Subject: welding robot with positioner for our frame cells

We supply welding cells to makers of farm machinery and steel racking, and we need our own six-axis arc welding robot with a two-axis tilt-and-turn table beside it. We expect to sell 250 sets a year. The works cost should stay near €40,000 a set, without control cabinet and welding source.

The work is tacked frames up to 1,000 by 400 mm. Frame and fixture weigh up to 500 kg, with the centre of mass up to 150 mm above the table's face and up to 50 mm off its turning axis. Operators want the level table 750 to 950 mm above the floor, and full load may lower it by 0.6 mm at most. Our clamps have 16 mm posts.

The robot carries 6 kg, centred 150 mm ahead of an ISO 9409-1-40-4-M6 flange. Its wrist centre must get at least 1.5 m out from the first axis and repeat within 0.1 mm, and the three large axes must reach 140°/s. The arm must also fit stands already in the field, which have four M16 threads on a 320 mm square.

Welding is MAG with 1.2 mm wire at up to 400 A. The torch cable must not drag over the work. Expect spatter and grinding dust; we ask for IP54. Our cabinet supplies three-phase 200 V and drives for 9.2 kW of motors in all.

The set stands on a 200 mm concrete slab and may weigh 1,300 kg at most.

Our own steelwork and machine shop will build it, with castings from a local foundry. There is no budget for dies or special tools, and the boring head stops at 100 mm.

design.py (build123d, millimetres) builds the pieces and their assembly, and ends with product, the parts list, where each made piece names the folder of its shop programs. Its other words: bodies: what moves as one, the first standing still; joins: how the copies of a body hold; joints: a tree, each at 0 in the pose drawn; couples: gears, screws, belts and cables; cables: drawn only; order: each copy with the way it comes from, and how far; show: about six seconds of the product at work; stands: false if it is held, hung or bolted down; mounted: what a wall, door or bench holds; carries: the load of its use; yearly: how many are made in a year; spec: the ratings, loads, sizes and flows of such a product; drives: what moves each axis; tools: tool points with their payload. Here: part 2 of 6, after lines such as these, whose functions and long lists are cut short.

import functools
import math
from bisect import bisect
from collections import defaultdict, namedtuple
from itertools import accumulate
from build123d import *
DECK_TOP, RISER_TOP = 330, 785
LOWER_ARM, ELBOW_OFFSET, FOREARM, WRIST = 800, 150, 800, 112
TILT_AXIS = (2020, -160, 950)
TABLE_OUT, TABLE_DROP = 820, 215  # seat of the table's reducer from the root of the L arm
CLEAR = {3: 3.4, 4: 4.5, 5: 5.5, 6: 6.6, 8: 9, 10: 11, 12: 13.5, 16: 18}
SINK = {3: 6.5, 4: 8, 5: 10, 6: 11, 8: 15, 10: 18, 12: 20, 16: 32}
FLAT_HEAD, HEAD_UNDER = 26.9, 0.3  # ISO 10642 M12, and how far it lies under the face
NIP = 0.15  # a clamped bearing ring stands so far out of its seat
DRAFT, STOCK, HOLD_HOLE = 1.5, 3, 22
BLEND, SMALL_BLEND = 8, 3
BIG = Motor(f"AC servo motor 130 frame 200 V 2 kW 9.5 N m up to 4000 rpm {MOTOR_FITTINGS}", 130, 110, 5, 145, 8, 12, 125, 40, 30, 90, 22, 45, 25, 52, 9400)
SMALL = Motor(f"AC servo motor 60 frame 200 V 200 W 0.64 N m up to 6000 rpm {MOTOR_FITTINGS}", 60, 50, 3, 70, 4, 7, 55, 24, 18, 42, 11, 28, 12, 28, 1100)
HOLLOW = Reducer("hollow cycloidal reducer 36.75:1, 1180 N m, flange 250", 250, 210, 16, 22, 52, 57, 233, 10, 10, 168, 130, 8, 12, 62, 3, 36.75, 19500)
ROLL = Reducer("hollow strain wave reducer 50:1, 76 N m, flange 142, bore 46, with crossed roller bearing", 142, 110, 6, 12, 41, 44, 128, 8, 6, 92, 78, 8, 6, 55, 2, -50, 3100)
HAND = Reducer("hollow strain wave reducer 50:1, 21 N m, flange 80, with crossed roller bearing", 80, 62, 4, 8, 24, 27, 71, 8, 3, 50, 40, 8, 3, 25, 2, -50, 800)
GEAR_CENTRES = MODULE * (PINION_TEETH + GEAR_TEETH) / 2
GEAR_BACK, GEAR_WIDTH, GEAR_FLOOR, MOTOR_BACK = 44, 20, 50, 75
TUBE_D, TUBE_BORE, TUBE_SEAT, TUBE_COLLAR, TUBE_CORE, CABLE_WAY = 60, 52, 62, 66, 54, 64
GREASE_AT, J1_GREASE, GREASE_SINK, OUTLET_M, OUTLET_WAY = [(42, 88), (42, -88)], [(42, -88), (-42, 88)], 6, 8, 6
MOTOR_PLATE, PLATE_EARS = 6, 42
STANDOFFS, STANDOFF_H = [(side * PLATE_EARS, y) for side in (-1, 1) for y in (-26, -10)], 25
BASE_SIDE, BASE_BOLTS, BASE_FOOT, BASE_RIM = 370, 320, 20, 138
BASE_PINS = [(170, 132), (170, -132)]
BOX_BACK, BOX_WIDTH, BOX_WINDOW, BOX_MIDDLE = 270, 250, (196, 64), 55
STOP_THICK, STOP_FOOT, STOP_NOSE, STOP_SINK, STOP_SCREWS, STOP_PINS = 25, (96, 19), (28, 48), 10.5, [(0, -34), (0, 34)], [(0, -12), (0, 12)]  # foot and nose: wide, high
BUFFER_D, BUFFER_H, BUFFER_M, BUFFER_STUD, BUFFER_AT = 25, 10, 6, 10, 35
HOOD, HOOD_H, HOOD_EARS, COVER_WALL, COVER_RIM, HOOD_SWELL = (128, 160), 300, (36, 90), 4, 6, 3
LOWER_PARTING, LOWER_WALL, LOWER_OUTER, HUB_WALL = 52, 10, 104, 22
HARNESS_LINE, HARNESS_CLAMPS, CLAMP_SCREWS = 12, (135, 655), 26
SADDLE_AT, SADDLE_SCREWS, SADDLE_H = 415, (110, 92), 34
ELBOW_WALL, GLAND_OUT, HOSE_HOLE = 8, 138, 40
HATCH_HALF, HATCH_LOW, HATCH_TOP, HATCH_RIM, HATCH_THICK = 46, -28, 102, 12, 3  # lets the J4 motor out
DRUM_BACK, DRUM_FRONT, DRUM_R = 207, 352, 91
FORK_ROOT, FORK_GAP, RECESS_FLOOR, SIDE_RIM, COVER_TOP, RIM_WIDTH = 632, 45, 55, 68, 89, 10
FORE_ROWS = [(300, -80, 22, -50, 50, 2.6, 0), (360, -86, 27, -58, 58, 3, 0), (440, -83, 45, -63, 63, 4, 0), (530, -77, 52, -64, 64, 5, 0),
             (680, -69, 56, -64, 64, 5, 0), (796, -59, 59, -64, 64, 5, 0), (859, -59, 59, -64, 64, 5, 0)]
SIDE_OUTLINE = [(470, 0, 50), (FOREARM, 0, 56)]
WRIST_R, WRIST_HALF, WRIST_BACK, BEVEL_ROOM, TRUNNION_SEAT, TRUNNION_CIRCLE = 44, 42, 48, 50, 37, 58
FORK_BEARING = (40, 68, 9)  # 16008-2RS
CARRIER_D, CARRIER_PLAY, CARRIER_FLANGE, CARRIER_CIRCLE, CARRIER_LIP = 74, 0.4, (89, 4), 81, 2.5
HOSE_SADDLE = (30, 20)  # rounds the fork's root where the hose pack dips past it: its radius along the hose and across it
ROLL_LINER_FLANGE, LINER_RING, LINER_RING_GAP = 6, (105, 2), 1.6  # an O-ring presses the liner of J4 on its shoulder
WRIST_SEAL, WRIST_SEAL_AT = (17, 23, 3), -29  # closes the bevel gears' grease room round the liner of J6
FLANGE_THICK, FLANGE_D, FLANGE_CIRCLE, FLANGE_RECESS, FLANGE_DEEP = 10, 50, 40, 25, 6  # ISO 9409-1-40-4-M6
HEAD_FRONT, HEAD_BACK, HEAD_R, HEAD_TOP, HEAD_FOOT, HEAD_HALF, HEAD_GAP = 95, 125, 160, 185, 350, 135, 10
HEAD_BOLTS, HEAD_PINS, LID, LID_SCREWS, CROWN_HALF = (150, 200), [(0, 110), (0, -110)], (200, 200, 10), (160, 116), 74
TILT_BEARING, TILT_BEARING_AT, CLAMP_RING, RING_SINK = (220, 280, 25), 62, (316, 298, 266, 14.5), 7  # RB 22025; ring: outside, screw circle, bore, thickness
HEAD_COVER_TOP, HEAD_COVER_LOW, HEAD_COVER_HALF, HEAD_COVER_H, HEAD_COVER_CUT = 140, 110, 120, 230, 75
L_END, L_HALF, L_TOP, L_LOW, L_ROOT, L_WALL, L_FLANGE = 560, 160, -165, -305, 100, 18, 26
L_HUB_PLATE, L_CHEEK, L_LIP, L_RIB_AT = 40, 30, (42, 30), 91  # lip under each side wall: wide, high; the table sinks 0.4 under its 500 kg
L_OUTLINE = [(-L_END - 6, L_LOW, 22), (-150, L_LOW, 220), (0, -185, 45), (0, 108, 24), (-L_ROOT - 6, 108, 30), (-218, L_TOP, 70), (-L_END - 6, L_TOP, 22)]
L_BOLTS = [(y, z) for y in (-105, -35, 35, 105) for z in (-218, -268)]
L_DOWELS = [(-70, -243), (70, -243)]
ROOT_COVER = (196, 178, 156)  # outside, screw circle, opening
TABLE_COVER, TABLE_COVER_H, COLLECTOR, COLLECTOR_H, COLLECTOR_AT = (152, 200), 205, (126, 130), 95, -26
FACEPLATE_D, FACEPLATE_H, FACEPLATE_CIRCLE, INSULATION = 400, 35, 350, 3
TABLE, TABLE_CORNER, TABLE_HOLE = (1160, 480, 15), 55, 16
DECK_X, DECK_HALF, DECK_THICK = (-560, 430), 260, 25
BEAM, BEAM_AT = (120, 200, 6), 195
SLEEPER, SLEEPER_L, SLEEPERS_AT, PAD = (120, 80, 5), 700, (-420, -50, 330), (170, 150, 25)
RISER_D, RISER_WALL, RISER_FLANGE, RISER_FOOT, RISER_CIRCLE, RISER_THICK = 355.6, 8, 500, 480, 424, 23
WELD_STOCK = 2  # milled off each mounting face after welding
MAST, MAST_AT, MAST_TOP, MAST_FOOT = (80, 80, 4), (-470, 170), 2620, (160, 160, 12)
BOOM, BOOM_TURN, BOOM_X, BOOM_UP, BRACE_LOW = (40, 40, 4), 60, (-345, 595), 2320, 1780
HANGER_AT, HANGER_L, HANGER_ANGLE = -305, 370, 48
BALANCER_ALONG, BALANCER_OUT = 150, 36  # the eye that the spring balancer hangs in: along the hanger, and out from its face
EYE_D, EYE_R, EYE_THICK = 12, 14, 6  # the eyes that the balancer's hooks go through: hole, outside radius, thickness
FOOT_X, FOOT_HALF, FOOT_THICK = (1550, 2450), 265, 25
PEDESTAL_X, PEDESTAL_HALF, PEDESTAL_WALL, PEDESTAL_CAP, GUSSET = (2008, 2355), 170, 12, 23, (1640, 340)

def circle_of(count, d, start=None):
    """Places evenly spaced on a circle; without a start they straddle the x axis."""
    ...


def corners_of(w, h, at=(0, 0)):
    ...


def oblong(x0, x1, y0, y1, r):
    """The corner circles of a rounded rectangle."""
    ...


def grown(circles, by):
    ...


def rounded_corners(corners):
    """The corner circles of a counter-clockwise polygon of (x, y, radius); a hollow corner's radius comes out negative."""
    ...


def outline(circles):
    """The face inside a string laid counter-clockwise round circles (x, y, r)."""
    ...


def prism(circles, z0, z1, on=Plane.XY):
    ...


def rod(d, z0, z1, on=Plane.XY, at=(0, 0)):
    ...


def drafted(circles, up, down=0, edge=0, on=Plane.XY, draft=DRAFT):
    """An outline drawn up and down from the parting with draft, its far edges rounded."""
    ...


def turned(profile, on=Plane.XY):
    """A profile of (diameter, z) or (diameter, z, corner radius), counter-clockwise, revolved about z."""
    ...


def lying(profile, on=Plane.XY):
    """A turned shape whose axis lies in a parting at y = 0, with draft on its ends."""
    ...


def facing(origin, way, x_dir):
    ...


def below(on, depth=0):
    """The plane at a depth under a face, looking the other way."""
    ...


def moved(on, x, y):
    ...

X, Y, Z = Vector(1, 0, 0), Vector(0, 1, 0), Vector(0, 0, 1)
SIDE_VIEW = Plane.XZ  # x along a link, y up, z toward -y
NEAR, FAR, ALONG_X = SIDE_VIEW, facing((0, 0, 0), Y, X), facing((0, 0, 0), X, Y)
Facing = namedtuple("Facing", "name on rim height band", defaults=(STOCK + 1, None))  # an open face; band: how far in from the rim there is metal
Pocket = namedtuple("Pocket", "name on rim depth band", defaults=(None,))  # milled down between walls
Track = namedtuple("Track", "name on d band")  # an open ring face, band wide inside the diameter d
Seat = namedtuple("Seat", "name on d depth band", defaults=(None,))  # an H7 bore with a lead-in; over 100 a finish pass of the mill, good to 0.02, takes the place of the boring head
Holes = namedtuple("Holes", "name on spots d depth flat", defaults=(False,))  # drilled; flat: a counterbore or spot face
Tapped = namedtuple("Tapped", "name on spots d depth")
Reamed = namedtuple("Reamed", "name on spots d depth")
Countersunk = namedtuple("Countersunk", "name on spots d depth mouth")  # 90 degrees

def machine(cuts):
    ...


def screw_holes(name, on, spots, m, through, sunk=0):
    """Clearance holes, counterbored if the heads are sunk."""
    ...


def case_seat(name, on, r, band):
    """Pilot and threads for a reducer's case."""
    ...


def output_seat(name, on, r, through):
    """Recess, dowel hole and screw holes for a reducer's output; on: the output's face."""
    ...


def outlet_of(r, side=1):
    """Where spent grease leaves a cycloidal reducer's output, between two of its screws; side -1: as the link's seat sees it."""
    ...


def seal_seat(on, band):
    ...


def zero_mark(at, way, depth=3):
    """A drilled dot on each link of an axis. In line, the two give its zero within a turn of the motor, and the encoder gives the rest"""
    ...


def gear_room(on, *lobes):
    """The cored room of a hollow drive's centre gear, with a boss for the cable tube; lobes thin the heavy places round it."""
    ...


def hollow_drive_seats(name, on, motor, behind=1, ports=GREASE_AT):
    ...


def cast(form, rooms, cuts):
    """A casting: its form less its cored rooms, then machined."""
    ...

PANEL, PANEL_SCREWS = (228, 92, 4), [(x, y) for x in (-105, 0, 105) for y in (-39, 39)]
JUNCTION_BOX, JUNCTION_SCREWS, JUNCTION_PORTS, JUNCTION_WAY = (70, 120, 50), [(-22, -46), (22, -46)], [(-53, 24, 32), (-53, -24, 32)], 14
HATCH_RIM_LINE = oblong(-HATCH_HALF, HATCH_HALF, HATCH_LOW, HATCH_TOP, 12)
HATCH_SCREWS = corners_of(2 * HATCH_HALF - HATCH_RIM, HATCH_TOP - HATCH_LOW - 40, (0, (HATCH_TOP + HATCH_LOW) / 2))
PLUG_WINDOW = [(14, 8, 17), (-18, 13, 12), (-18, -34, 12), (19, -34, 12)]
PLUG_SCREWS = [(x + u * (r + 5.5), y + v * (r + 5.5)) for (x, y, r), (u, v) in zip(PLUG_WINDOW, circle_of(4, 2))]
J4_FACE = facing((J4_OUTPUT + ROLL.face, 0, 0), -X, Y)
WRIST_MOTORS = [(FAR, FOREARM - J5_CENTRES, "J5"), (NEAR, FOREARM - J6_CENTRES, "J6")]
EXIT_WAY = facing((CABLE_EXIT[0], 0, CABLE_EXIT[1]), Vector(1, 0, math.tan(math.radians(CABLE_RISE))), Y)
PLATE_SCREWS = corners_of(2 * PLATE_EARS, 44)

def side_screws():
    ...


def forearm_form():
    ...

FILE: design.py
@functools.cache
def forearm_rooms():  # cored
    seat, skirt, neck = J4_FACE.origin.X, 2 * DRUM_R - 16, ROLL.body - 2 * STOCK
    with BuildPart() as part:
        add(turned([(0, DRUM_BACK - 8), (skirt, DRUM_BACK - 8), (skirt - 2, seat - STOCK, 4), (neck, seat - STOCK), (neck, seat + 18), (skirt - 2, seat + 20, 6),
                    (skirt - 12, DRUM_FRONT - 10, 15), (0, DRUM_FRONT - 10)], ALONG_X))
        add(drafted(rounded_corners([(310, -68, 14), (440, -69, 60), (FORK_ROOT - 10, -60, 16), (FORK_ROOT - 10, 42, 14), (452, 40, 20), (385, 12, 60), (310, 10, 14)]), FORK_GAP, FORK_GAP, 10, SIDE_VIEW))
        add(rod(HOSE_HOLE, -30, 30, EXIT_WAY))
    slot = prism(oblong(FORK_ROOT, FOREARM + 90, -FORK_GAP, FORK_GAP, 20), -85, 75)
    along, across = HOSE_SADDLE
    saddle = Solid.make_torus(along + across, across, facing((FORK_ROOT - along - 2, 0, FORE_ROWS[3][2] - along), Y, X)) & block(60, 60, 10, 80, 1, (FORK_ROOT - 15, 0))
    return [part.part, slot.fuse(saddle)]


def side_cuts(side, x, name):
    floor, flange = side.offset(RECESS_FLOOR), HAND.d + 4 if side is FAR else CARRIER_FLANGE[0] + 1.5
    return [Facing("Cover face", side.offset(SIDE_RIM), grown(SIDE_OUTLINE, 4), band=20),
            *(Pocket(f"{name} {what} seat", floor.offset(2), rim, 2) for what, rim in (("motor plate", oblong(x - 54, x + 54, -33, 33, 11)), ("fork", [(FOREARM, 0, flange / 2)]))),
            Pocket(f"{name} motor window", floor, oblong(x - 33.5, x + 33.5, -32.5, 32.5, 6.5), RECESS_FLOOR - FORK_GAP + 4),
            Tapped("Motor plate threads", floor, [(x + i, j) for i, j in PLATE_SCREWS], 4, 7.2),
            Tapped("Cover threads", side.offset(SIDE_RIM), side_screws(), 4, 9)]


J5_FACE = moved(FAR.offset(RECESS_FLOOR), FOREARM, 0)
FORK_SEAT = moved(NEAR.offset(RECESS_FLOOR), FOREARM, 0)
CARRIER_SCREWS, CARRIER_JACKS = circle_of(6, CARRIER_CIRCLE, 0), circle_of(2, CARRIER_CIRCLE, 90)
FOREARM_CUTS = [
    Facing("Skirt", facing((DRUM_BACK, 0, 0), -X, Y), [(0, 0, DRUM_R + 3)], 6, 14),
    Pocket("J4 face", J4_FACE.offset(STOCK), [(0, 0, ROLL.d / 2 + 3)], STOCK, 24),
    Seat("J4 reducer pilot", J4_FACE, ROLL.body, ROLL.spigot + LINER_RING_GAP + ROLL_LINER_FLANGE, STOCK),
    Tapped("J4 reducer threads", J4_FACE, circle_of(ROLL.count, ROLL.circle), ROLL.screw, 12),
    *(cut for motor in WRIST_MOTORS for cut in side_cuts(*motor)),
    zero_mark((DRUM_BACK + 8, 0, DRUM_R), Z), zero_mark((FORE_ROWS[-1][0], FORK_GAP + 5, 0), X),
    Seat("J5 reducer pilot", J5_FACE, HAND.body, RECESS_FLOOR - FORK_GAP + 1),
    Tapped("J5 reducer threads", J5_FACE, circle_of(HAND.count, HAND.circle), HAND.screw, RECESS_FLOOR - FORK_GAP + 1),
    Seat("Bearing carrier bore", FORK_SEAT, CARRIER_D, RECESS_FLOOR - FORK_GAP + 1),
    Tapped("Bearing carrier threads", FORK_SEAT, CARRIER_SCREWS, 3, RECESS_FLOOR - FORK_GAP + 1)]


def make_forearm():
    return cast(forearm_form(), forearm_rooms(), FOREARM_CUTS)


# ================================================================ wrist housing: x along J6, y along J5
J5_OUTPUT = FAR.offset(RECESS_FLOOR + HAND.flange - HAND.face)
J5_SCREW_SEAT = below(J5_OUTPUT, 8)
J6_FACE = ALONG_X.offset(WRIST - FLANGE_THICK - HAND.face)
WRIST_REAR = facing((-WRIST_BACK, 0, 0), -X, Y)
WRIST_PORTS = [facing(way * (WRIST_R - GREASE_SINK), way, X) for way in (Z, -Z)]


@functools.cache
def wrist_form():
    nose = J6_FACE.origin.X
    with BuildPart() as part:
        add(drafted([(0, 0, WRIST_R)], WRIST_HALF + STOCK, WRIST_HALF + STOCK, 4, SIDE_VIEW))
        add(lying([(0, -WRIST_BACK - STOCK), (40, -WRIST_BACK - STOCK), (46, -20), (70, 10), (74, nose - 26, 10), (83, nose - 16, 6), (83, nose + STOCK), (0, nose + STOCK)], ALONG_X))  # tail and nose
        fillet(part.edges(Select.NEW), SMALL_BLEND)
    return part.part


@functools.cache
def wrist_rooms():  # cored
    with BuildPart() as part:
        add(rod(BEVEL_ROOM - 2 * STOCK, -J5_SCREW_SEAT.origin.Y + STOCK, WRIST_HALF + STOCK + 2, NEAR))
        add(rod(BEVEL_ROOM - 2 * STOCK - 2, 0, J6_FACE.origin.X + 8, ALONG_X))
    return [part.part]


WRIST_CUTS = [
    Facing("Far cheek", FAR.offset(WRIST_HALF), [(0, 0, WRIST_R + 1)]),
    Pocket("Room for the reducer", FAR.offset(WRIST_HALF), [(0, 0, HAND.body / 2 + 2)], WRIST_HALF - J5_OUTPUT.origin.Y - HAND.recess),
    *output_seat("J5", J5_OUTPUT, HAND, 9)[:2],
    Facing("Near cheek", NEAR.offset(WRIST_HALF), [(0, 0, WRIST_R + 1)], band=26),
    Pocket("Trunnion face", NEAR.offset(WRIST_HALF), [(0, 0, FORK_BEARING[1] / 2)], WRIST_HALF - TRUNNION_SEAT),
    Seat("Trunnion pilot", NEAR.offset(TRUNNION_SEAT), BEVEL_ROOM, TRUNNION_SEAT + J5_SCREW_SEAT.origin.Y),
    Tapped("Trunnion threads", NEAR.offset(TRUNNION_SEAT), circle_of(4, TRUNNION_CIRCLE), 3, 7),
    Facing("J6 face", J6_FACE, [(0, 0, WRIST_R + 1)], 5, 26),
    *case_seat("J6", J6_FACE, HAND, 11),
    Pocket("Bevel wheel room", J6_FACE.offset(-HAND.spigot - 3), [(0, 0, BEVEL_ROOM / 2 + 1)], J6_FACE.origin.X - HAND.spigot - 15, 5),
    Facing("Coupling face", WRIST_REAR, [(0, 0, 23)], 5),
    Tapped("Coupling thread", WRIST_REAR, [(0, 0)], 25, 12.5),
    Reamed("Seal seat", WRIST_REAR, [(0, 0)], WRIST_SEAL[1], WRIST_BACK - 19),
    *(cut for on in WRIST_PORTS for cut in (Holes("Grease port seat", on.offset(GREASE_SINK), [(0, 0)], 13, GREASE_SINK, True), Tapped("Grease port", on, [(0, 0)], 6, 16))),
    zero_mark((J6_FACE.origin.X - 8, 41.5, 0), Y, 2)]  # serves J5 and J6


def make_wrist_housing():
    return cast(wrist_form(), wrist_rooms(), WRIST_CUTS)


# ================================================================ cast covers: z = 0 is the rim's face
RIM_STOCK = Plane.XY.offset(-STOCK)


def wrist_cover_form():
    return drafted(SIDE_OUTLINE, COVER_TOP - SIDE_RIM + STOCK, edge=9, on=RIM_STOCK, draft=3)


def wrist_cover_room():
    return drafted(grown(SIDE_OUTLINE, -RIM_WIDTH - 2), COVER_TOP - SIDE_RIM + STOCK - COVER_WALL + 1, edge=5, on=RIM_STOCK.offset(-1), draft=4)


WRIST_COVER_SEAT = 7
WRIST_COVER_CUTS = [Facing("Rim", below(Plane.XY), grown(SIDE_OUTLINE, 3), band=18),
                    Holes("Screw notches", Plane.XY.offset(COVER_TOP - SIDE_RIM), side_screws(), 12, COVER_TOP - SIDE_RIM - WRIST_COVER_SEAT, True),
                    *screw_holes("Cover", Plane.XY.offset(COVER_TOP - SIDE_RIM), side_screws(), 4, COVER_TOP - SIDE_RIM + STOCK)]


def make_wrist_cover():
    return cast(wrist_cover_form(), [wrist_cover_room()], WRIST_COVER_CUTS)


Cup = namedtuple("Cup", "corners height rim screws notch")  # notch: the cables' way through the rim


def cut_corners(x0, x1, half, cuts, r=14):
    """A rectangle whose corners are cut off, counter-clockwise from (x1, half)."""
    ends = [((x1, half), (0, -1), (-1, 0)), ((x0, half), (1, 0), (0, -1)), ((x0, -half), (0, 1), (1, 0)), ((x1, -half), (-1, 0), (0, 1))]
    return [(x + u * cut, y + v * cut, r) for ((x, y), *ways), cut in zip(ends, cuts) for u, v in (ways if cut else ways[:1])]


MOTOR_HOOD = Cup(cut_corners(-HOOD[0] / 2, HOOD[0] / 2, HOOD[1] / 2, (0, 0, 0, 0), 24), HOOD_H, oblong(-48, 48, -HOOD_EARS[1] - 9, HOOD_EARS[1] + 9, 10),
                 corners_of(2 * HOOD_EARS[0], 2 * HOOD_EARS[1]), oblong(-76, -40, 46, 76, 8))
TABLE_HOOD = Cup(cut_corners(-TABLE_COVER[0] / 2, TABLE_COVER[0] / 2, TABLE_COVER[1] / 2, (34, 0, 0, 34), 18), TABLE_COVER_H, oblong(-58, 30, -119, 119, 10),
                 corners_of(64, 220, (-14, 0)), oblong(-88, -56, 62, 92, 8))
COLLECTOR_HOOD = Cup(cut_corners(-COLLECTOR[0] / 2, COLLECTOR[0] / 2, COLLECTOR[1] / 2, (0, 0, 28, 28), 15), COLLECTOR_H, oblong(-26, 26, -84, 84, 10),
                     corners_of(30, 150), oblong(-74, -48, -12, 12, 8))
HEAD_HOOD = Cup(cut_corners(-HEAD_COVER_TOP, HEAD_COVER_LOW, HEAD_COVER_HALF, (0, 0, 0, 0), 20), HEAD_COVER_H, oblong(-75, 100, -139, 139, 10),
                corners_of(140, 260, (10, 0)), None)
PAD_DRAFT = 2
HEAD_HOOD_PAD = moved(facing((0, -HEAD_COVER_HALF - 7, -STOCK), (-Y).rotate(Axis.X, -PAD_DRAFT), Z.rotate(Axis.X, -PAD_DRAFT)), 53, 0)
HEAD_GLANDS, GLAND_WALL = [(-10, -18), (12, 18)], 12  # one grips the welding return, one the leads of P2; they stand inside the hood


@functools.cache
def cup_body(name, wall):
    """A hood's outside, or with a wall its inside."""
    cup = CUPS[name]
    with BuildPart() as part:
        swell = 0 if wall else HOOD_SWELL  # the wall thickens toward the rim, where it is fed
        extrude(Plane.XY.offset(-STOCK - bool(wall)) * outline(grown(rounded_corners(cup.corners), swell - wall)), cup.height + STOCK + bool(wall) - wall, dir=Z, taper=1.1 + math.degrees(swell / cup.height))
        if cup is HEAD_HOOD:
            split(bisect_by=facing((-HEAD_COVER_TOP, 0, cup.height - HEAD_COVER_CUT), Z - X, Y).offset(-wall), keep=Keep.BOTTOM)
        fillet(part.faces().sort_by(Axis.Z)[-1].edges() if cup is not HEAD_HOOD else [e for f in part.faces() if f.normal_at().Z > 0.5 for e in f.edges()], 8 - wall)
    return part.part


CUPS = {"Motor hood": MOTOR_HOOD, "Table motor hood": TABLE_HOOD, "Collector hood": COLLECTOR_HOOD, "Head hood": HEAD_HOOD}


@functools.cache
def cup_form(name):
    with BuildPart() as part:
        add(cup_body(name, 0))
        add(drafted(CUPS[name].rim, COVER_RIM + STOCK + 1, on=RIM_STOCK))  # ears
        if CUPS[name] is HEAD_HOOD:
            add(drafted(oblong(-42, 62, -HEAD_COVER_HALF - 7, -100, 5), 90, on=RIM_STOCK, draft=PAD_DRAFT))
    return part.part


def cup_rooms(name):
    room = cup_body(name, COVER_WALL)
    if CUPS[name] is HEAD_HOOD:  # with a flat seat for the glands, and open over the motor
        room -= prism(oblong(-60, 32, -38, 38, 6), -GLAND_WALL, 0, HEAD_HOOD_PAD)
        return [room.fuse(prism(oblong(-40, BIG.stator + BIG.brake + BIG.encoder - HEAD_BACK + MOTOR_BACK + 10, -98, 98, 14), HEAD_COVER_LOW - 20, HEAD_COVER_LOW + 4, facing((0, 0, 0), X, Z)) & prism(oblong(0, 200, -150, 150, 1), -STOCK - 1, 300))]
    return [room]


def cup_cuts(name):
    cup, rim = CUPS[name], below(Plane.XY)
    flip = lambda circles: [(x, -y, r) for x, y, r in reversed(circles)]
    xs, half = [p[0] for p in cup.corners], max(y + r for _, y, r in cup.rim)
    cuts = [Facing("Rim", rim, oblong(min(xs) - 3, max(xs) + 3, -half - 3, half + 3, 3), band=50), *screw_holes("Rim", Plane.XY.offset(COVER_RIM + 1), cup.screws, 5, COVER_RIM + 1 + STOCK)]
    if cup.notch:
        cuts.append(Pocket("Cable notch", rim, flip(cup.notch), 32 if cup is COLLECTOR_HOOD else 26))
    if cup is COLLECTOR_HOOD:
        cuts += screw_holes("Holder", Plane.XY.offset(COLLECTOR_H), [(x - COLLECTOR_AT, y) for x, y in circle_of(2, 30, 90)], 4, COVER_WALL + 1)
    if cup is HEAD_HOOD:
        cuts += [Tapped("Junction box threads", HEAD_HOOD_PAD, JUNCTION_SCREWS, 5, 14), Tapped("Gland threads", HEAD_HOOD_PAD, HEAD_GLANDS, 25, GLAND_WALL + 3)]
    return cuts


def make_hood(name):
    return cast(cup_form(name), cup_rooms(name), cup_cuts(name))


# ================================================================ tilt head, in its reducer's frame: x points down
HEAD_MIDDLE = Plane.XY.offset((HEAD_FRONT - HEAD_BACK) / 2)
HEAD_REAR = below(Plane.XY, HEAD_BACK)
HEAD_SOLE = facing((HEAD_FOOT, 0, HEAD_MIDDLE.origin.Z), X, Z)
HEAD_CROWN = facing((-HEAD_TOP, 0, HEAD_MIDDLE.origin.Z), -X, Z)
RING_FACE, RING_SCREWS = Plane.XY.offset(TILT_BEARING_AT + TILT_BEARING[2] - NIP), circle_of(36, CLAMP_RING[1])


@functools.cache
def head_form():
    half = (HEAD_FRONT + HEAD_BACK) / 2
    with BuildPart() as part:
        add(drafted(rounded_corners([(HEAD_FOOT + 5, HEAD_HALF + 3, 8), (-120, HEAD_HALF + 3, 40), (-153, CROWN_HALF, 12), (-HEAD_TOP - 5, CROWN_HALF, 4), (-HEAD_TOP - 5, -CROWN_HALF, 4), (-153, -CROWN_HALF, 12),
                                     (-120, -HEAD_HALF - 3, 40), (HEAD_FOOT + 5, -HEAD_HALF - 3, 8)]), half, half + STOCK, 3, HEAD_MIDDLE))
        add(drafted([(0, 0, HEAD_R)], half + 1, half - 4, 6, HEAD_MIDDLE))  # barrel round the reducer
    return part.part


@functools.cache
def head_rooms():  # cored
    with BuildPart() as front:
        add(gear_room(Plane.XY, oblong(44, 194, -122, 122, 24), oblong(-108, -44, -120, 120, 24)))
        add(turned([(0, STOCK), (CLAMP_RING[2] - 2, STOCK, 3), (CLAMP_RING[2] + 3, HEAD_FRONT + 3), (0, HEAD_FRONT + 3)]))
    with BuildPart() as rear:
        add(drafted(oblong(-105, HEAD_FOOT - 34, -112, 112, 30), HEAD_BACK - MOTOR_BACK + 2, edge=6, on=Plane.XY.offset(-HEAD_BACK - STOCK - 2)))
        add(drafted(oblong(208, HEAD_FOOT - 35, -111, 111, 24), HEAD_BACK + HEAD_FRONT - 12, edge=10, on=Plane.XY.offset(-HEAD_BACK - STOCK - 2)))
        add(drafted(rounded_corners([(240, 111, 14), (122, 111, 8), (196, 0, 168), (122, -111, 8), (240, -111, 14)]), 45, 45, 6, Plane.XY.offset(33)))
        add(drafted(oblong(-96, -14, -46, 46, 12), 0, HEAD_TOP - 116, 6, HEAD_CROWN.offset(1)))
        add(prism(oblong(-98, -66, -40, 40, 8), -HEAD_TOP + 90, -10, HEAD_CROWN))
        add(prism(oblong(-125, 125, -CROWN_HALF - 4, CROWN_HALF + 4, 3), 0, 8, HEAD_CROWN))
    return [front.part, rear.part]


HEAD_CUTS = [
    Pocket("Clamp ring seat", Plane.XY.offset(HEAD_FRONT + 1), [(0, 0, HEAD_R)], HEAD_FRONT + 1 - RING_FACE.origin.Z, 30),
    Seat("Tilt bearing seat", RING_FACE, TILT_BEARING[1], TILT_BEARING[2] - NIP, 9),
    Tapped("Clamp ring threads", RING_FACE, RING_SCREWS, 6, 15),
    Pocket("P1 face", Plane.XY.offset(STOCK), [(0, 0, HOLLOW.d / 2 + 3)], STOCK, 28),
    Facing("Hood face", HEAD_REAR, oblong(-HEAD_TOP - 8, HEAD_FOOT + 8, -HEAD_HALF - 8, HEAD_HALF + 8, 5), band=92),
    Pocket("P1 motor pad", below(Plane.XY, MOTOR_BACK + STOCK), oblong(28, GEAR_CENTRES + 70, -100, 100, 11), STOCK),
    *hollow_drive_seats("P1", Plane.XY, BIG, STOCK + 1),
    Tapped("Hood threads", HEAD_REAR, HEAD_HOOD.screws, 5, 11),
    Holes("Clamping holes", Plane.XY.offset(HEAD_FRONT), [(290, 70), (290, -70)], HOLD_HOLE, 20),  # hold the casting on the mill
    Facing("Sole", HEAD_SOLE, oblong(-118, 118, -143, 143, 5), 6),
    Tapped("Foot threads", HEAD_SOLE, corners_of(*HEAD_BOLTS), 16, 26),
    Reamed("Pin holes", HEAD_SOLE, HEAD_PINS, 12, 13),
    zero_mark((0, -HEAD_R + 2, HEAD_FRONT - 40), -Y),
    Tapped("Lid threads", HEAD_CROWN, corners_of(*LID_SCREWS), 6, 13)]


def make_tilt_head():
    return cast(head_form(), head_rooms(), HEAD_CUTS)


# ================================================================ L arm: x along the tilt axis, z along the table's
L_HUB_WALL, TILT_HUB_D, TILT_HUB_H = 40, 236, RING_FACE.origin.Z + NIP + HOLLOW.recess - HOLLOW.face  # the steel hub between the reducer and the arm
P1_OUTPUT = ALONG_X.offset(HEAD_GAP + HEAD_FRONT - HOLLOW.face - TILT_HUB_H)
P1_SCREW_SEAT = below(P1_OUTPUT, L_HUB_WALL)
L_JOINT = facing((-L_END, 0, 0), -X, -Y)
L_WINDOW = facing((-L_ROOT, 0, 0), -X, -Y)
L_INSIDE = -L_END + L_FLANGE + STOCK
L_ROOF = [(-L_HUB_PLATE, 86, 14), (-L_ROOT + L_WALL, 86, 14), (-L_ROOT + L_WALL, -146, 20), (-200, L_TOP - L_WALL - 2, 120), (L_INSIDE, L_TOP - L_WALL, 14)]
L_RIB = [(-330, L_TOP - 10, 2), (-20, -215, 8), (-20, 100, 8), (6 - L_ROOT, 100, 8), (6 - L_ROOT, -136, 8), (-205, L_TOP - 8, 8)]  # two of them lead the moment into the hub


@functools.cache
def l_arm_form():
    hub = P1_OUTPUT.origin.X + HOLLOW.recess
    with BuildPart() as part:
        add(drafted(rounded_corners(L_OUTLINE), L_HALF, L_HALF, 8, SIDE_VIEW, 1.1))
        add(lying([(0, -12), (TILT_HUB_D + 1, -12), (TILT_HUB_D, hub + 5), (0, hub + 5)], ALONG_X))  # hub
    return part.part


@functools.cache
def l_arm_hollows():
    """The channel between the lips under the arm, and the relief behind the hub."""
    sill = -TABLE_DROP - MOTOR_BACK
    channel = [(L_INSIDE, sill, 8), (-L_END - 30, sill, 14), (-L_END - 30, L_LOW - 30, 14), (-L_HUB_PLATE, L_LOW - 30, 12), *L_ROOF]
    relief = [(-280, L_TOP + 1, 12), (-232, L_TOP + 1, 60), (-L_ROOT - STOCK, -128, 14), (-L_ROOT - STOCK, 135, 12), (-280, 135, 12)]
    return [drafted(rounded_corners(corners), half, half, 8, SIDE_VIEW, 1.1) for corners, half in ((channel, L_HALF - L_LIP[0]), (relief, L_HALF - L_CHEEK))]

@functools.cache
def l_arm_rooms():  # cored
    seat, lip, half = P1_SCREW_SEAT.origin.X - STOCK, L_LOW + L_LIP[1], L_HALF - L_WALL
    with BuildPart() as part:
        add(turned([(0, -L_ROOT - 12), (ROOT_COVER[2], -L_ROOT - 12), (ROOT_COVER[2], seat, 2), (0, seat)], ALONG_X))
        add(drafted(grown(rounded_corners([(L_INSIDE, lip - 12, 14), (-158, lip, 190), (-L_HUB_PLATE, -180, 20), *L_ROOF]), 0.5), half, half, 8, SIDE_VIEW, 1.1))  # over the lips
        for hollow in l_arm_hollows():
            add(hollow)
        add(prism(oblong(-L_END + L_FLANGE, -L_END + L_FLANGE + 30, -128, 128, 6), L_LOW, L_TOP - 34))  # the seat of the joint's screws
        for side in (-1, 1):
            add(prism(rounded_corners(L_RIB), -L_WALL / 2, L_WALL / 2, SIDE_VIEW.offset(side * L_RIB_AT)), mode=Mode.SUBTRACT)
    return [part.part]


L_ARM_CUTS = [
    Facing("Hub face", P1_OUTPUT.offset(HOLLOW.recess), [(0, 0, TILT_HUB_D / 2 + 4)], 6),
    *output_seat("P1", P1_OUTPUT, HOLLOW, L_HUB_WALL + STOCK),
    Pocket("Cable way", P1_OUTPUT, [(0, 0, CABLE_WAY / 2)], L_HUB_WALL + STOCK + 1),
    Holes("Way to the grease outlet", P1_OUTPUT, [outlet_of(HOLLOW, -1)], SINK[OUTLET_M], L_HUB_WALL + STOCK + 1),
    Holes("P1 screw seats", P1_SCREW_SEAT.offset(STOCK), circle_of(HOLLOW.out_count, HOLLOW.out_circle), SINK[12], STOCK, True),
    Facing("Joint face", L_JOINT, oblong(-L_HALF - 4, L_HALF + 4, L_LOW - 4, L_TOP + 4, 5), 7),
    *screw_holes("Joint", L_JOINT, L_BOLTS, 12, L_FLANGE + STOCK),
    Reamed("Joint dowel holes", L_JOINT, L_DOWELS, 12, 14),
    zero_mark((-20, L_HALF, 0), Y),
    Pocket("Cover seat", L_WINDOW.offset(STOCK), [(0, 0, ROOT_COVER[0] / 2 + 1)], STOCK, 22),
    Tapped("Cover threads", L_WINDOW, circle_of(4, ROOT_COVER[1]), 5, 17)]


def make_l_arm():
    return cast(l_arm_form(), l_arm_rooms(), L_ARM_CUTS)


# ================================================================ table housing, in its reducer's frame: x points away from the head
HOUSING_END, HOUSING_TOP = TABLE_OUT - L_END, TABLE_DROP + L_TOP
HOUSING_JOINT = facing((-HOUSING_END, 0, TABLE_DROP), -X, -Y)
HOUSING_BACK, HOUSING_MIDDLE = below(Plane.XY, MOTOR_BACK), Plane.XY.offset(-15)
HOUSING_POCKET = rounded_corners([(-HOUSING_END + 32, -142, 20), (-84, -142, 12), (-194, 0, 150), (-84, 142, 12), (-HOUSING_END + 32, 142, 20)])
TABLE_CLAMPS = [(16 - HOUSING_END, y) for y in (-40, 80)]
HOUSING_OUTLINE = [(-HOUSING_END - 5, -L_HALF, 8), (105, -L_HALF, 150), (226, -70, 30), (226, 70, 30), (105, L_HALF, 150), (-HOUSING_END - 5, L_HALF, 8)]


@functools.cache
def housing_form():
    with BuildPart() as part:
        add(drafted(rounded_corners(HOUSING_OUTLINE), HOUSING_TOP + 15, MOTOR_BACK + STOCK - 15, 5, HOUSING_MIDDLE))
        add(drafted([(0, 0, L_HALF - 6)], HOUSING_TOP + 23, 0, 4, HOUSING_MIDDLE))  # collar under the faceplate
        fillet(part.edges(Select.NEW), SMALL_BLEND)
        add(drafted(rounded_corners([(210, -64, 16), (210, 64, 16), (108, 134, 11), (178, 0, 140), (108, -134, 11)]), 0, HOUSING_TOP + 2, 6, Plane.XY.offset(HOUSING_TOP + 1), 3), mode=Mode.SUBTRACT)  # pocket over the motor
    return part.part


@functools.cache
def housing_rooms():  # cored
    with BuildPart() as front:
        add(gear_room(Plane.XY, rounded_corners([(44, -132, 20), (128, -120, 60), (208, -62, 20), (208, 62, 20), (128, 120, 60), (44, 132, 20)]), oblong(-62, 30, -140, 140, 24)))
        add(turned([(0, STOCK), (272, STOCK, 4), (278, HOUSING_TOP + 11), (0, HOUSING_TOP + 11)]))
    pocket = drafted(HOUSING_POCKET, MOTOR_BACK + HOUSING_TOP - 9, edge=8, on=Plane.XY.offset(-MOTOR_BACK - STOCK - 2))
    return [front.part, pocket]


HOUSING_CUTS = [
    Pocket("P2 face", Plane.XY.offset(STOCK), [(0, 0, HOLLOW.d / 2 + 3)], STOCK, 28),
    Facing("Hood face", HOUSING_BACK, oblong(-HOUSING_END - 8, 230, -L_HALF - 3, L_HALF + 3, 5)),
    *hollow_drive_seats("P2", Plane.XY, BIG),
    Tapped("Hood threads", HOUSING_BACK, [(GEAR_CENTRES + x, y) for x, y in TABLE_HOOD.screws] + [(COLLECTOR_AT + x, y) for x, y in COLLECTOR_HOOD.screws], 5, 11),
    Holes("Clamping holes", Plane.XY.offset(HOUSING_TOP), [(-190, 100), (-190, -100)], HOLD_HOLE, 16),  # hold the casting on the mill
    Tapped("Clamp threads", HOUSING_BACK, [(x, y + side * CLAMP_SCREWS / 2) for x, y in TABLE_CLAMPS for side in (-1, 1)], 6, 12),
    zero_mark((-FACEPLATE_D / 2 - 6, 0, HOUSING_TOP), Z),
    Facing("Joint face", HOUSING_JOINT, oblong(-L_HALF - 4, L_HALF + 4, -TABLE_DROP - MOTOR_BACK - 6, L_TOP + 4, 5), 6),
    Tapped("Joint threads", HOUSING_JOINT, L_BOLTS, 12, 23),
    Reamed("Joint dowel holes", HOUSING_JOINT, L_DOWELS, 12, 13)]


def make_table_housing():
    return cast(housing_form(), housing_rooms(), HOUSING_CUTS)


# ================================================================ faceplate: z = 0 on the reducer's output
FACEPLATE_UNDER = FACEPLATE_H - 23
TABLE_BOLTS, TABLE_PINS, BUSH_SEAT = circle_of(6, FACEPLATE_CIRCLE, 0), circle_of(2, FACEPLATE_CIRCLE, 90), below(Plane.XY, -FACEPLATE_UNDER - 2)
BUSH_D, BUSH_L, BUSH_HEAD, BUSH_COLLAR, BUSH_GRIP, TABLE_PIN = 24, 23, 27, 2.5, 0.06, (16, 32)
NUT_RING_WIDTH, NUT_RING_THICK, RING_LAP = 36, 12, 4  # the laminate laps the steel ring on both sides


@functools.cache
def faceplate_form():
    top, low, well = FACEPLATE_H + STOCK, -HOLLOW.recess - STOCK, HUB_WALL + STOCK
    return turned([(TUBE_CORE + 1.5, low), (200, low), (214, FACEPLATE_UNDER, 8), (FACEPLATE_D, FACEPLATE_UNDER), (FACEPLATE_D - 1.5, top), (166, top), (162, well, 4), (TUBE_CORE + 1, well), (TUBE_CORE, FACEPLATE_UNDER)])


FACEPLATE_TOP = Plane.XY.offset(FACEPLATE_H)
FACEPLATE_CUTS = [
    Facing("Hub face", below(Plane.XY, HOLLOW.recess), [(0, 0, 104)], band=30),
    *output_seat("P2", below(Plane.XY), HOLLOW, HUB_WALL + STOCK),
    seal_seat(below(Plane.XY), 12),
    Facing("Table face", FACEPLATE_TOP, [(0, 0, FACEPLATE_D / 2 + 3)], band=124),
    Holes("P2 screw seats", Plane.XY.offset(HUB_WALL + STOCK), [*circle_of(HOLLOW.out_count, HOLLOW.out_circle), outlet_of(HOLLOW)], SINK[12], STOCK, True),
    Tapped("Grease outlet", Plane.XY.offset(HUB_WALL), [outlet_of(HOLLOW)], OUTLET_M, HUB_WALL + 3),
    Reamed("Bush holes", FACEPLATE_TOP, TABLE_BOLTS + TABLE_PINS, BUSH_D, FACEPLATE_H - FACEPLATE_UNDER + 1),
    Track("Seat of the insulating ring", BUSH_SEAT, FACEPLATE_D + 4, 52),
    zero_mark((-FACEPLATE_D / 2, 0, FACEPLATE_UNDER + 7), -X)]


def make_faceplate():
    return cast(faceplate_form(), [], FACEPLATE_CUTS)


# ================================================================ pieces cut from plate and sheet
Flat = namedtuple("Flat", "rim thickness windows cuts", defaults=((), ()))  # windows are cut with the rim; cuts are drilled afterwards


def round_holes(spots, d):
    return [[(*spot, d / 2)] for spot in spots]


def polygon(points, r):
    return rounded_corners([(*p, r) for p in points])


def flat(plate):
    with BuildPart() as part:
        extrude(outline(plate.rim), plate.thickness, dir=Z)
        for window in plate.windows:
            extrude(outline(window), plate.thickness, dir=Z, mode=Mode.SUBTRACT)
        machine(plate.cuts)
    return part.part


def top_of(thickness):
    return Plane.XY.offset(thickness)


RISER_BOLTS, RISER_PINS, MAST_BOLTS = circle_of(8, RISER_CIRCLE), circle_of(2, RISER_CIRCLE, 0), corners_of(124, 124)
HOSE_PORT, CONTROL_PORT, LEAD_PORT = (-500, -60), (-340, -60), (295, 100)
DECK = Flat(oblong(*DECK_X, -DECK_HALF, DECK_HALF, 15), DECK_THICK, [], [
    Pocket("Riser seat", top_of(DECK_THICK), [(0, 0, RISER_FOOT / 2 + 2)], WELD_STOCK),
    Tapped("Riser threads", top_of(DECK_THICK), RISER_BOLTS, 16, DECK_THICK + 4),
    Reamed("Pin holes", top_of(DECK_THICK - WELD_STOCK), RISER_PINS, 12, DECK_THICK),
    Tapped("Mast threads", top_of(DECK_THICK), [(MAST_AT[0] + x, MAST_AT[1] + y) for x, y in MAST_BOLTS], 12, DECK_THICK + 4),
    Tapped("Gland threads", top_of(DECK_THICK), [HOSE_PORT, CONTROL_PORT, LEAD_PORT], 25, DECK_THICK + 4)])
PAD_AT, PAD_ANCHOR = 340, 45
FLOOR_PAD = Flat(oblong(-PAD[0] / 2, PAD[0] / 2, -PAD[1] / 2, PAD[1] / 2, 15), PAD[2], [], screw_holes("Anchor", top_of(PAD[2]), [(0, PAD_ANCHOR)], 16, PAD[2]))
BEAM_MIDDLE = DECK_TOP - DECK_THICK - BEAM[1] / 2
SKIRT_SCREWS = [(x, BEAM_MIDDLE + z) for x in (-360, 10, 380) for z in (-65, 25)]
SKIRT = Flat(polygon([(-410, 110), (421, 110), (421, 302), (94, 302), (94, 250), (-410, 250)], 4), 2, round_holes(SKIRT_SCREWS, CLEAR[6]))
RISER_FOOT_RING = Flat([(0, 0, RISER_FOOT / 2)], RISER_THICK + WELD_STOCK, round_holes([(0, 0)], 300), [
    Facing("Sole", top_of(RISER_THICK), [(0, 0, RISER_FOOT / 2 + 2)], band=86),
    *screw_holes("Deck bolt", top_of(RISER_THICK), RISER_BOLTS, 16, RISER_THICK), Reamed("Pin holes", top_of(RISER_THICK), RISER_PINS, 12, 14)])
RISER_TOP_RING = Flat([(0, 0, RISER_FLANGE / 2)], RISER_THICK + WELD_STOCK, round_holes([(0, 0)], 260), [
    Facing("Seat of the base", top_of(RISER_THICK), [(0, 0, RISER_FLANGE / 2 + 2)], band=116),
    Tapped("Base threads", top_of(RISER_THICK), corners_of(BASE_BOLTS, BASE_BOLTS), 16, RISER_THICK + 4), Reamed("Pin holes", top_of(RISER_THICK), BASE_PINS, 12, 12)])
MAST_PLATE = Flat(oblong(-MAST_FOOT[0] / 2, MAST_FOOT[0] / 2, -MAST_FOOT[1] / 2, MAST_FOOT[1] / 2, 12), MAST_FOOT[2], round_holes(MAST_BOLTS, CLEAR[12]))
MAST_LUG = Flat(rounded_corners([(0, -20, 0), (40, -20, 19), (40, 20, 19), (0, 20, 0)]), 6, round_holes([(22, 0)], 14))
BALANCER_LUG = Flat([(0, -EYE_R, 0), (BALANCER_OUT, 0, EYE_R), (0, EYE_R, 0)], EYE_THICK, round_holes([(BALANCER_OUT, 0)], EYE_D))

PEDESTAL_TOP = TILT_AXIS[2] - HEAD_FOOT
PEDESTAL_H = PEDESTAL_TOP - PEDESTAL_CAP - FOOT_THICK
HEAD_AT = TILT_AXIS[0] + HEAD_GAP + (HEAD_FRONT + HEAD_BACK) / 2
FOOT_ANCHORS = [(x, side * (FOOT_HALF - 40)) for x in (FOOT_X[0] + 40, sum(FOOT_X) / 2, FOOT_X[1] - 40) for side in (-1, 1)]
CAP_PORTS, CAP_PINS = [(2285, -118), (2312, -40)], [(HEAD_AT + x, y) for x, y in HEAD_PINS]
FOOT = Flat(oblong(*FOOT_X, -FOOT_HALF, FOOT_HALF, 12), FOOT_THICK, [oblong(HEAD_AT - 95, HEAD_AT + 175, -130, 130, 25)], screw_holes("Anchor", top_of(FOOT_THICK), FOOT_ANCHORS, 16, FOOT_THICK))
PEDESTAL_SIDE = Flat(rounded_corners([(GUSSET[0], 0, 0), (PEDESTAL_X[1], 0, 0), (PEDESTAL_X[1], PEDESTAL_H, 0), (PEDESTAL_X[0], PEDESTAL_H, 0), (PEDESTAL_X[0], GUSSET[1] - FOOT_THICK, 20), (GUSSET[0], 10, 0)]), PEDESTAL_WALL)
PEDESTAL_WEB = Flat(polygon(corners_of(2 * (PEDESTAL_HALF - PEDESTAL_WALL), PEDESTAL_H, (0, PEDESTAL_H / 2)), 0), PEDESTAL_WALL)
PEDESTAL_LID = Flat(oblong(*PEDESTAL_X, -PEDESTAL_HALF, PEDESTAL_HALF, 2), PEDESTAL_CAP + WELD_STOCK, [], [
    Facing("Seat of the head", top_of(PEDESTAL_CAP), grown(oblong(*PEDESTAL_X, -PEDESTAL_HALF, PEDESTAL_HALF, 2), 2)), Reamed("Pin holes", top_of(PEDESTAL_CAP), CAP_PINS, 12, 12),
    *screw_holes("Head bolt", top_of(PEDESTAL_CAP), corners_of(*HEAD_BOLTS, (HEAD_AT, 0)), 16, PEDESTAL_CAP), Tapped("Gland threads", top_of(PEDESTAL_CAP), CAP_PORTS, 25, PEDESTAL_CAP + 4)])
HEAD_LID = Flat(oblong(-LID[0] / 2, LID[0] / 2 + 20, -LID[1] / 2, LID[1] / 2, 12), LID[2], [], screw_holes("Lid", top_of(LID[2]), corners_of(*LID_SCREWS), 6, LID[2]))
CLAMP_PLATE = Flat([(0, 0, CLAMP_RING[0] / 2)], CLAMP_RING[3] + 0.5, round_holes([(0, 0)], CLAMP_RING[2]), [
    Facing("Bearing face", top_of(CLAMP_RING[3]), [(0, 0, CLAMP_RING[0] / 2 + 2)]), *screw_holes("Ring", below(Plane.XY), RING_SCREWS, 6, CLAMP_RING[3] + 1, RING_SINK)])
HATCH = Flat(HATCH_RIM_LINE, HATCH_THICK, round_holes([(0, 0)], HOSE_HOLE) + round_holes(HATCH_SCREWS, CLEAR[4]))
PLUG_COVER = Flat(grown(PLUG_WINDOW, 11), 5, round_holes(PLUG_SCREWS, CLEAR[4]), [Tapped("Gland thread", top_of(5), [(0, 0)], 25, 9)])
ROOT_LID = Flat([(0, 0, ROOT_COVER[0] / 2)], 3, round_holes(circle_of(4, ROOT_COVER[1]), CLEAR[5]))

TABLE_HOLES = [(side * x, y) for side in (-1, 1) for x in (440, 485, 530) for y in (-195, -98, 0, 98, 195)] + [(x, y) for x in range(-360, 361, 90) for y in (-195, 195) if x] + \
              [(side * x, y) for side in (-1, 1) for x, ys in ((360, (-145, -98, 0, 98, 145)), (270, (-145, 145)), (180, (-145, 145))) for y in ys]
FIXTURE = Flat(oblong(-TABLE[0] / 2, TABLE[0] / 2, -TABLE[1] / 2, TABLE[1] / 2, TABLE_CORNER), TABLE[2], round_holes([*TABLE_HOLES, outlet_of(HOLLOW)], TABLE_HOLE), [
    Countersunk("Screw holes", top_of(TABLE[2]), [*TABLE_BOLTS, (0, 0)], CLEAR[12], TABLE[2] + 1, FLAT_HEAD + 2 * HEAD_UNDER),
    Reamed("Dowel holes", top_of(TABLE[2]), TABLE_PINS, TABLE_PIN[0], TABLE[2] + 1)])
INSULATOR = Flat([(0, 0, FACEPLATE_D / 2)], INSULATION, round_holes([(0, 0)], 50) + round_holes([outlet_of(HOLLOW)], TABLE_HOLE) + round_holes(TABLE_BOLTS + TABLE_PINS, BUSH_D + 0.5))
NUT_RING = Flat([(0, 0, (FACEPLATE_CIRCLE + NUT_RING_WIDTH) / 2)], NUT_RING_THICK, round_holes([(0, 0)], FACEPLATE_CIRCLE - NUT_RING_WIDTH), [
    Tapped("Table threads", top_of(NUT_RING_THICK), TABLE_BOLTS, 12, NUT_RING_THICK + 4)])
RING_INSULATOR = Flat(grown(NUT_RING.rim, RING_LAP), INSULATION, [grown(NUT_RING.windows[0], -RING_LAP), *round_holes(TABLE_BOLTS + TABLE_PINS, BUSH_HEAD + 0.5)])

SOCKETS_AT, SOCKET_SCREWS, SOCKET_SEAL = [(1, 0), (80, 0)], [corners_of(103, 32), corners_of(32, 32)], 0.8  # power: Han size 16 B; signal: MIL-DTL-26482 shell 22
BOARD_AT, BOARD, BOARD_SCREWS, BOARD_STANDOFF = (-52, 0), (80, 56, 1.6), (70, 48), 30
BOARD_PLUG, CELL_AT, CELL_PEGS, PEG_D = (33, 0), (-4, 7), [(-23.24, 6), (23.24, -6)], 2.64  # pegs of the Keystone 2460 holder
PANEL_WINDOW = oblong(-BOX_WINDOW[0] / 2, BOX_WINDOW[0] / 2, -BOX_WINDOW[1] / 2, BOX_WINDOW[1] / 2, 12)
CONNECTOR_PLATE = Flat(oblong(-PANEL[0] / 2, PANEL[0] / 2, -PANEL[1] / 2, PANEL[1] / 2, 6), PANEL[2],
                       [*round_holes(PANEL_SCREWS, CLEAR[5]), oblong(SOCKETS_AT[0][0] - 43, SOCKETS_AT[0][0] + 43, -17.5, 17.5, 2), *round_holes(SOCKETS_AT[1:], 33)], [
    *(Tapped(f"{name} socket threads", moved(top_of(PANEL[2]), *at), spots, m, PANEL[2] + 2) for name, m, at, spots in zip(("Power", "Signal"), (4, 3), SOCKETS_AT, SOCKET_SCREWS)),
    Tapped("Board threads", top_of(PANEL[2]), corners_of(*BOARD_SCREWS, BOARD_AT), 3, PANEL[2] + 1)])
GASKET, GASKET_GAP = Flat(CONNECTOR_PLATE.rim, 2, round_holes(PANEL_SCREWS, CLEAR[5]) + [PANEL_WINDOW]), 1.6  # squeezed by a fifth

# The pedestal has the same connector plate as the base, and over it a hand hole for the head's screws
WEB_PANEL_UP, HAND_HOLE_UP, WEB_EARTH, HAND_HOLE, HAND_SCREWS = 100, 420, (110, 190), oblong(-110, 110, -80, 80, 30), corners_of(244, 150)
WEB_PANEL, WEB_HAND_HOLE = (moved(top_of(PEDESTAL_WALL), 0, y) for y in (WEB_PANEL_UP, HAND_HOLE_UP))
SOCKET_WEB = PEDESTAL_WEB._replace(windows=[[(x, y + high, r) for x, y, r in window] for window, high in ((PANEL_WINDOW, WEB_PANEL_UP), (HAND_HOLE, HAND_HOLE_UP))], cuts=[
    Tapped("Connector plate threads", WEB_PANEL, PANEL_SCREWS, 5, 8), Tapped("Cover threads", WEB_HAND_HOLE, HAND_SCREWS, 5, 8),
    Tapped("Earth thread", top_of(PEDESTAL_WALL), [WEB_EARTH], 6, PEDESTAL_WALL + 2)])
HAND_COVER = Flat(oblong(-134, 134, -95, 95, 12), 4, round_holes(HAND_SCREWS, CLEAR[5]))

def slots(spots, along):
    """Slots for M4 that let a motor slide to tension its belt."""
    return [[(x - 2 * along[0], y - 2 * along[1], CLEAR[4] / 2), (x + 2 * along[0], y + 2 * along[1], CLEAR[4] / 2)] for x, y in spots]


MOTOR_PLATE_CUTS = [Seat("Motor pilot", top_of(MOTOR_PLATE), SMALL.pilot, MOTOR_PLATE + 1, 1), Tapped("Motor threads", top_of(MOTOR_PLATE), circle_of(4, SMALL.circle), 4, MOTOR_PLATE + 2)]
WRIST_MOTOR_PLATE = Flat(oblong(-51, 51, -31, 31, 5), MOTOR_PLATE, round_holes([(0, 0)], SMALL.pilot - 2) + slots(PLATE_SCREWS, (1, 0)), MOTOR_PLATE_CUTS)
ROLL_MOTOR_PLATE = Flat(polygon([(-49, -35), (49, -35), (49, 3), (32, 10), (32, 31), (-32, 31), (-32, 10), (-49, 3)], 4), MOTOR_PLATE, round_holes([(0, 0)], SMALL.pilot - 2) + slots(STANDOFFS, (0, 1)), MOTOR_PLATE_CUTS)
STOP_HALF = [(STOP_FOOT[0] / 2, -1, 0), (STOP_FOOT[0] / 2, STOP_FOOT[1], 2), (STOP_NOSE[0] / 2, STOP_FOOT[1], 3), (STOP_NOSE[0] / 2, STOP_NOSE[1], 0)]
STOP_SOLE = facing((0, 0, STOP_THICK / 2), -Y, Z)
STOP_BLOCK = Flat(rounded_corners(STOP_HALF + [(-x, y, r) for x, y, r in STOP_HALF[::-1]]), STOP_THICK, [], [
    Facing("Sole", STOP_SOLE, oblong(-16, 16, -52, 52, 2)), Reamed("Dowel holes", STOP_SOLE, STOP_PINS, 12, 13), *screw_holes("Foot", below(STOP_SOLE, STOP_FOOT[1]), STOP_SCREWS, 10, STOP_FOOT[1], STOP_SINK),
    Tapped("Buffer thread", facing((STOP_NOSE[0] / 2, BUFFER_AT, STOP_THICK / 2), X, Y), [(0, 0)], BUFFER_M, STOP_NOSE[0] + 2)])
FLANGE_SCREWS, SHOCK_CIRCLE = circle_of(4, FLANGE_CIRCLE, 0), 56
SHOCK_SCREWS, SEAM_AT, SEAM_SCREWS = circle_of(4, SHOCK_CIRCLE), -85, [(-75, 0), (-95, 0)]
SENSOR_ARM = Flat([(SEAM_AT - 6, 0, 17), (0, 0, 35)], 4, round_holes([(0, 0)], 45) + round_holes(SHOCK_SCREWS + SEAM_SCREWS, CLEAR[4]))


def make_deck():
    return flat(DECK)


def make_floor_pad():
    return flat(FLOOR_PAD)


def make_plinth_skirt():
    return flat(SKIRT)


def make_riser_foot():
    return flat(RISER_FOOT_RING)


def make_riser_flange():
    return flat(RISER_TOP_RING)


def make_mast_foot():
    return flat(MAST_PLATE)


def make_mast_lug():
    return flat(MAST_LUG)


def make_balancer_lug():
    return flat(BALANCER_LUG)


def make_positioner_foot():
    return flat(FOOT)


def make_pedestal_side():
    return flat(PEDESTAL_SIDE)


def make_pedestal_web():
    return flat(PEDESTAL_WEB)


def make_socket_web():
    return flat(SOCKET_WEB)


def make_pedestal_top():
    return flat(PEDESTAL_LID)


def make_hand_hole_cover():
    return flat(HAND_COVER)


def make_head_lid():
    return flat(HEAD_LID)


def make_root_cover():
    return flat(ROOT_LID)


def make_clamp_ring():
    return flat(CLAMP_PLATE)


def make_connector_gasket():
    return flat(GASKET)


def make_elbow_hatch():
    return flat(HATCH)


def make_plug_cover():
    return flat(PLUG_COVER)


def make_fixture_plate():
    return flat(FIXTURE)


def make_insulating_disc():
    return flat(INSULATOR)


def make_insulating_ring():
    return flat(RING_INSULATOR)


def make_nut_ring():
    return flat(NUT_RING)


def make_connector_plate():
    return flat(CONNECTOR_PLATE)


def make_wrist_motor_plate():
    return flat(WRIST_MOTOR_PLATE)


def make_roll_motor_plate():
    return flat(ROLL_MOTOR_PLATE)


def make_stop_block():
    return flat(STOP_BLOCK)


def make_sensor_arm():
    return flat(SENSOR_ARM)


def make_battery_board():
    return flat(Flat(polygon(corners_of(*BOARD[:2]), 0), BOARD[2], round_holes(corners_of(*BOARD_SCREWS), 3.2) + round_holes([(CELL_AT[0] + x, CELL_AT[1] + y) for x, y in CELL_PEGS], PEG_D)))


# ================================================================ folded sheet: the first leg lies on z = 0 from x = 0, and a positive bend folds up
Folded = namedtuple("Folded", "thickness radius width legs bends holes", defaults=((),))  # holes: (leg, along it, y, d)
SADDLE = Folded(4, 4, SADDLE_SCREWS[0] + 24, (20, SADDLE_H - 16, 48, SADDLE_H - 16, 20), (90, -90, -90, 90), [(leg, along, y, CLEAR[6]) for leg, along in ((0, 10), (4, 10)) for y in (-SADDLE_SCREWS[0] / 2, SADDLE_SCREWS[0] / 2)])
DUCT_AT, DUCT_BRIM, DUCT_SPAN = 116, 22, 126  # brims and anchors
DUCT_ANCHORS = corners_of(1400, DUCT_SPAN)
DUCT = Folded(2, 2, 1700, (DUCT_BRIM, 22, 92, 22, DUCT_BRIM), (90, -90, -90, 90), [(4 * (y > 0), DUCT_BRIM / 2, x, CLEAR[8]) for x, y in DUCT_ANCHORS])
CABLE_GUARD, GUARD_AT = Folded(3, 6, 110, (20, 185, 185, 20), (70, -140, 70)), (205, 192)
GUARD_CHEEK = Flat(rounded_corners([(25, 0, 0), (170, 0, 0), (97.4, 203, 8)]), 3)
# The slip ring's stator stands still on a stay, which lies under one screw of the J6 reducer
SLIP_RING_D, SLIP_RING_PAD, STAY_FOOT, STAY_SCREW_AT, STAY_SCREW = 96, 49, 4, 4, 5  # pad: from J6; foot: inside its screw; the stator's screw from the flange; which screw of the reducer
STAY_RISE = HAND.face - HAND.flange + FLANGE_THICK + STAY_SCREW_AT - 4
RING_STAY = Folded(2, 2, 8, (SLIP_RING_PAD - 2 - HAND.circle / 2 + STAY_FOOT, STAY_RISE + 5), (90,), [(0, STAY_FOOT, 0, CLEAR[3]), (1, STAY_RISE, 0, CLEAR[3])])


def folded(sheet):
    t, on, legs = sheet.thickness, Plane.XY, []
    with BuildPart() as part:
        for leg, angle in zip(sheet.legs, (*sheet.bends, 0)):
            legs.append(on)
            add(prism(oblong(0, leg, -sheet.width / 2, sheet.width / 2, 0), 0, t, on))
            on = moved(on, leg, 0)
            if angle:
                hinge = Axis(on.from_local_coords((0, 0, t + sheet.radius if angle > 0 else -sheet.radius)), -Y if angle > 0 else Y)
                add(Solid.revolve(facing(on.origin, on.x_dir, on.y_dir) * outline(oblong(-sheet.width / 2, sheet.width / 2, 0, t, 0)), abs(angle), hinge))
                on = facing(Vector(Vertex(*on.origin).rotate(hinge, abs(angle)).center()), on.z_dir.rotate(Axis.Y, -angle), on.x_dir.rotate(Axis.Y, -angle))
        for leg, along, y, d in sheet.holes:
            add(rod(d, -1, t + 1, legs[leg], (along, y)), mode=Mode.SUBTRACT)
    return part.part


def make_guide_saddle():
    return folded(SADDLE)


def make_ring_stay():
    return folded(RING_STAY)


def make_guard_cheek():
    return flat(GUARD_CHEEK)


def make_floor_duct():
    return folded(DUCT)


def make_cable_guard():
    return folded(CABLE_GUARD)


# ================================================================ sawn tube, along x; section: wide in y, high in z, wall
Sawn = namedtuple("Sawn", "section start end mitre cuts", defaults=(0, ()))  # mitre: of the far end, about z
BRACE_ANGLE = 60
BRACE_L = round((BOOM_UP - BOOM[1] / 2 - BRACE_LOW) / math.sin(math.radians(BRACE_ANGLE)))
PLINTH_BEAM = Sawn(BEAM, DECK_X[0] + 15, DECK_X[1] - 8)
NEAR_BEAM = PLINTH_BEAM._replace(cuts=[Tapped("Skirt threads", SIDE_VIEW.offset(BEAM[0] / 2), [(x, z - BEAM_MIDDLE) for x, z in SKIRT_SCREWS], 6, BEAM[2] + 2)])
PLINTH_SLEEPER = Sawn(SLEEPER, -SLEEPER_L / 2, SLEEPER_L / 2)
END_STOP, DUCT_POST = Sawn((50, 100, 3), 0, 130), Sawn((60, 60, 3), 0, 270)
MAST_TUBE = Sawn(MAST, 0, MAST_TOP - DECK_TOP - MAST_FOOT[2])
BOOM_TUBE, HANGER = Sawn(BOOM, *BOOM_X), Sawn(BOOM, -HANGER_L / 2, HANGER_L / 2)
BRACE = Sawn(BOOM, -20, BRACE_L, 90 - BRACE_ANGLE)


def sawn(tube):
    w, h, wall = tube.section
    with BuildPart() as part:
        with BuildSketch(Plane.YZ.offset(tube.start)):
            RectangleRounded(w, h, 2 * wall)
            RectangleRounded(w - 2 * wall, h - 2 * wall, wall, mode=Mode.SUBTRACT)
        extrude(amount=tube.end - tube.start + w * bool(tube.mitre))
        if tube.mitre:
            split(bisect_by=facing((tube.end, 0, 0), (1, -math.tan(math.radians(tube.mitre)), 0), Z), keep=Keep.BOTTOM)
        machine(tube.cuts)
    return part.part


def make_near_beam():
    return sawn(NEAR_BEAM)


def make_far_beam():
    return sawn(PLINTH_BEAM)


def make_sleeper():
    return sawn(PLINTH_SLEEPER)


def make_end_stop():
    return sawn(END_STOP)


def make_duct_post():
    return sawn(DUCT_POST)


def make_mast():
    return sawn(MAST_TUBE)


def make_boom():
    return sawn(BOOM_TUBE)


def make_brace():
    return sawn(BRACE)


def make_hanger():
    return sawn(HANGER)


RISER_L = RISER_TOP - DECK_TOP + WELD_STOCK - 2 * RISER_THICK


def make_riser_tube():
    with BuildPart() as part:
        with BuildSketch():
            Circle(RISER_D / 2)
            Circle(RISER_D / 2 - RISER_WALL, mode=Mode.SUBTRACT)
        extrude(amount=RISER_L)
    return part.part


# ================================================================ bent tube: from the origin along x, bent toward y
Bent = namedtuple("Bent", "d wall first angle radius last")
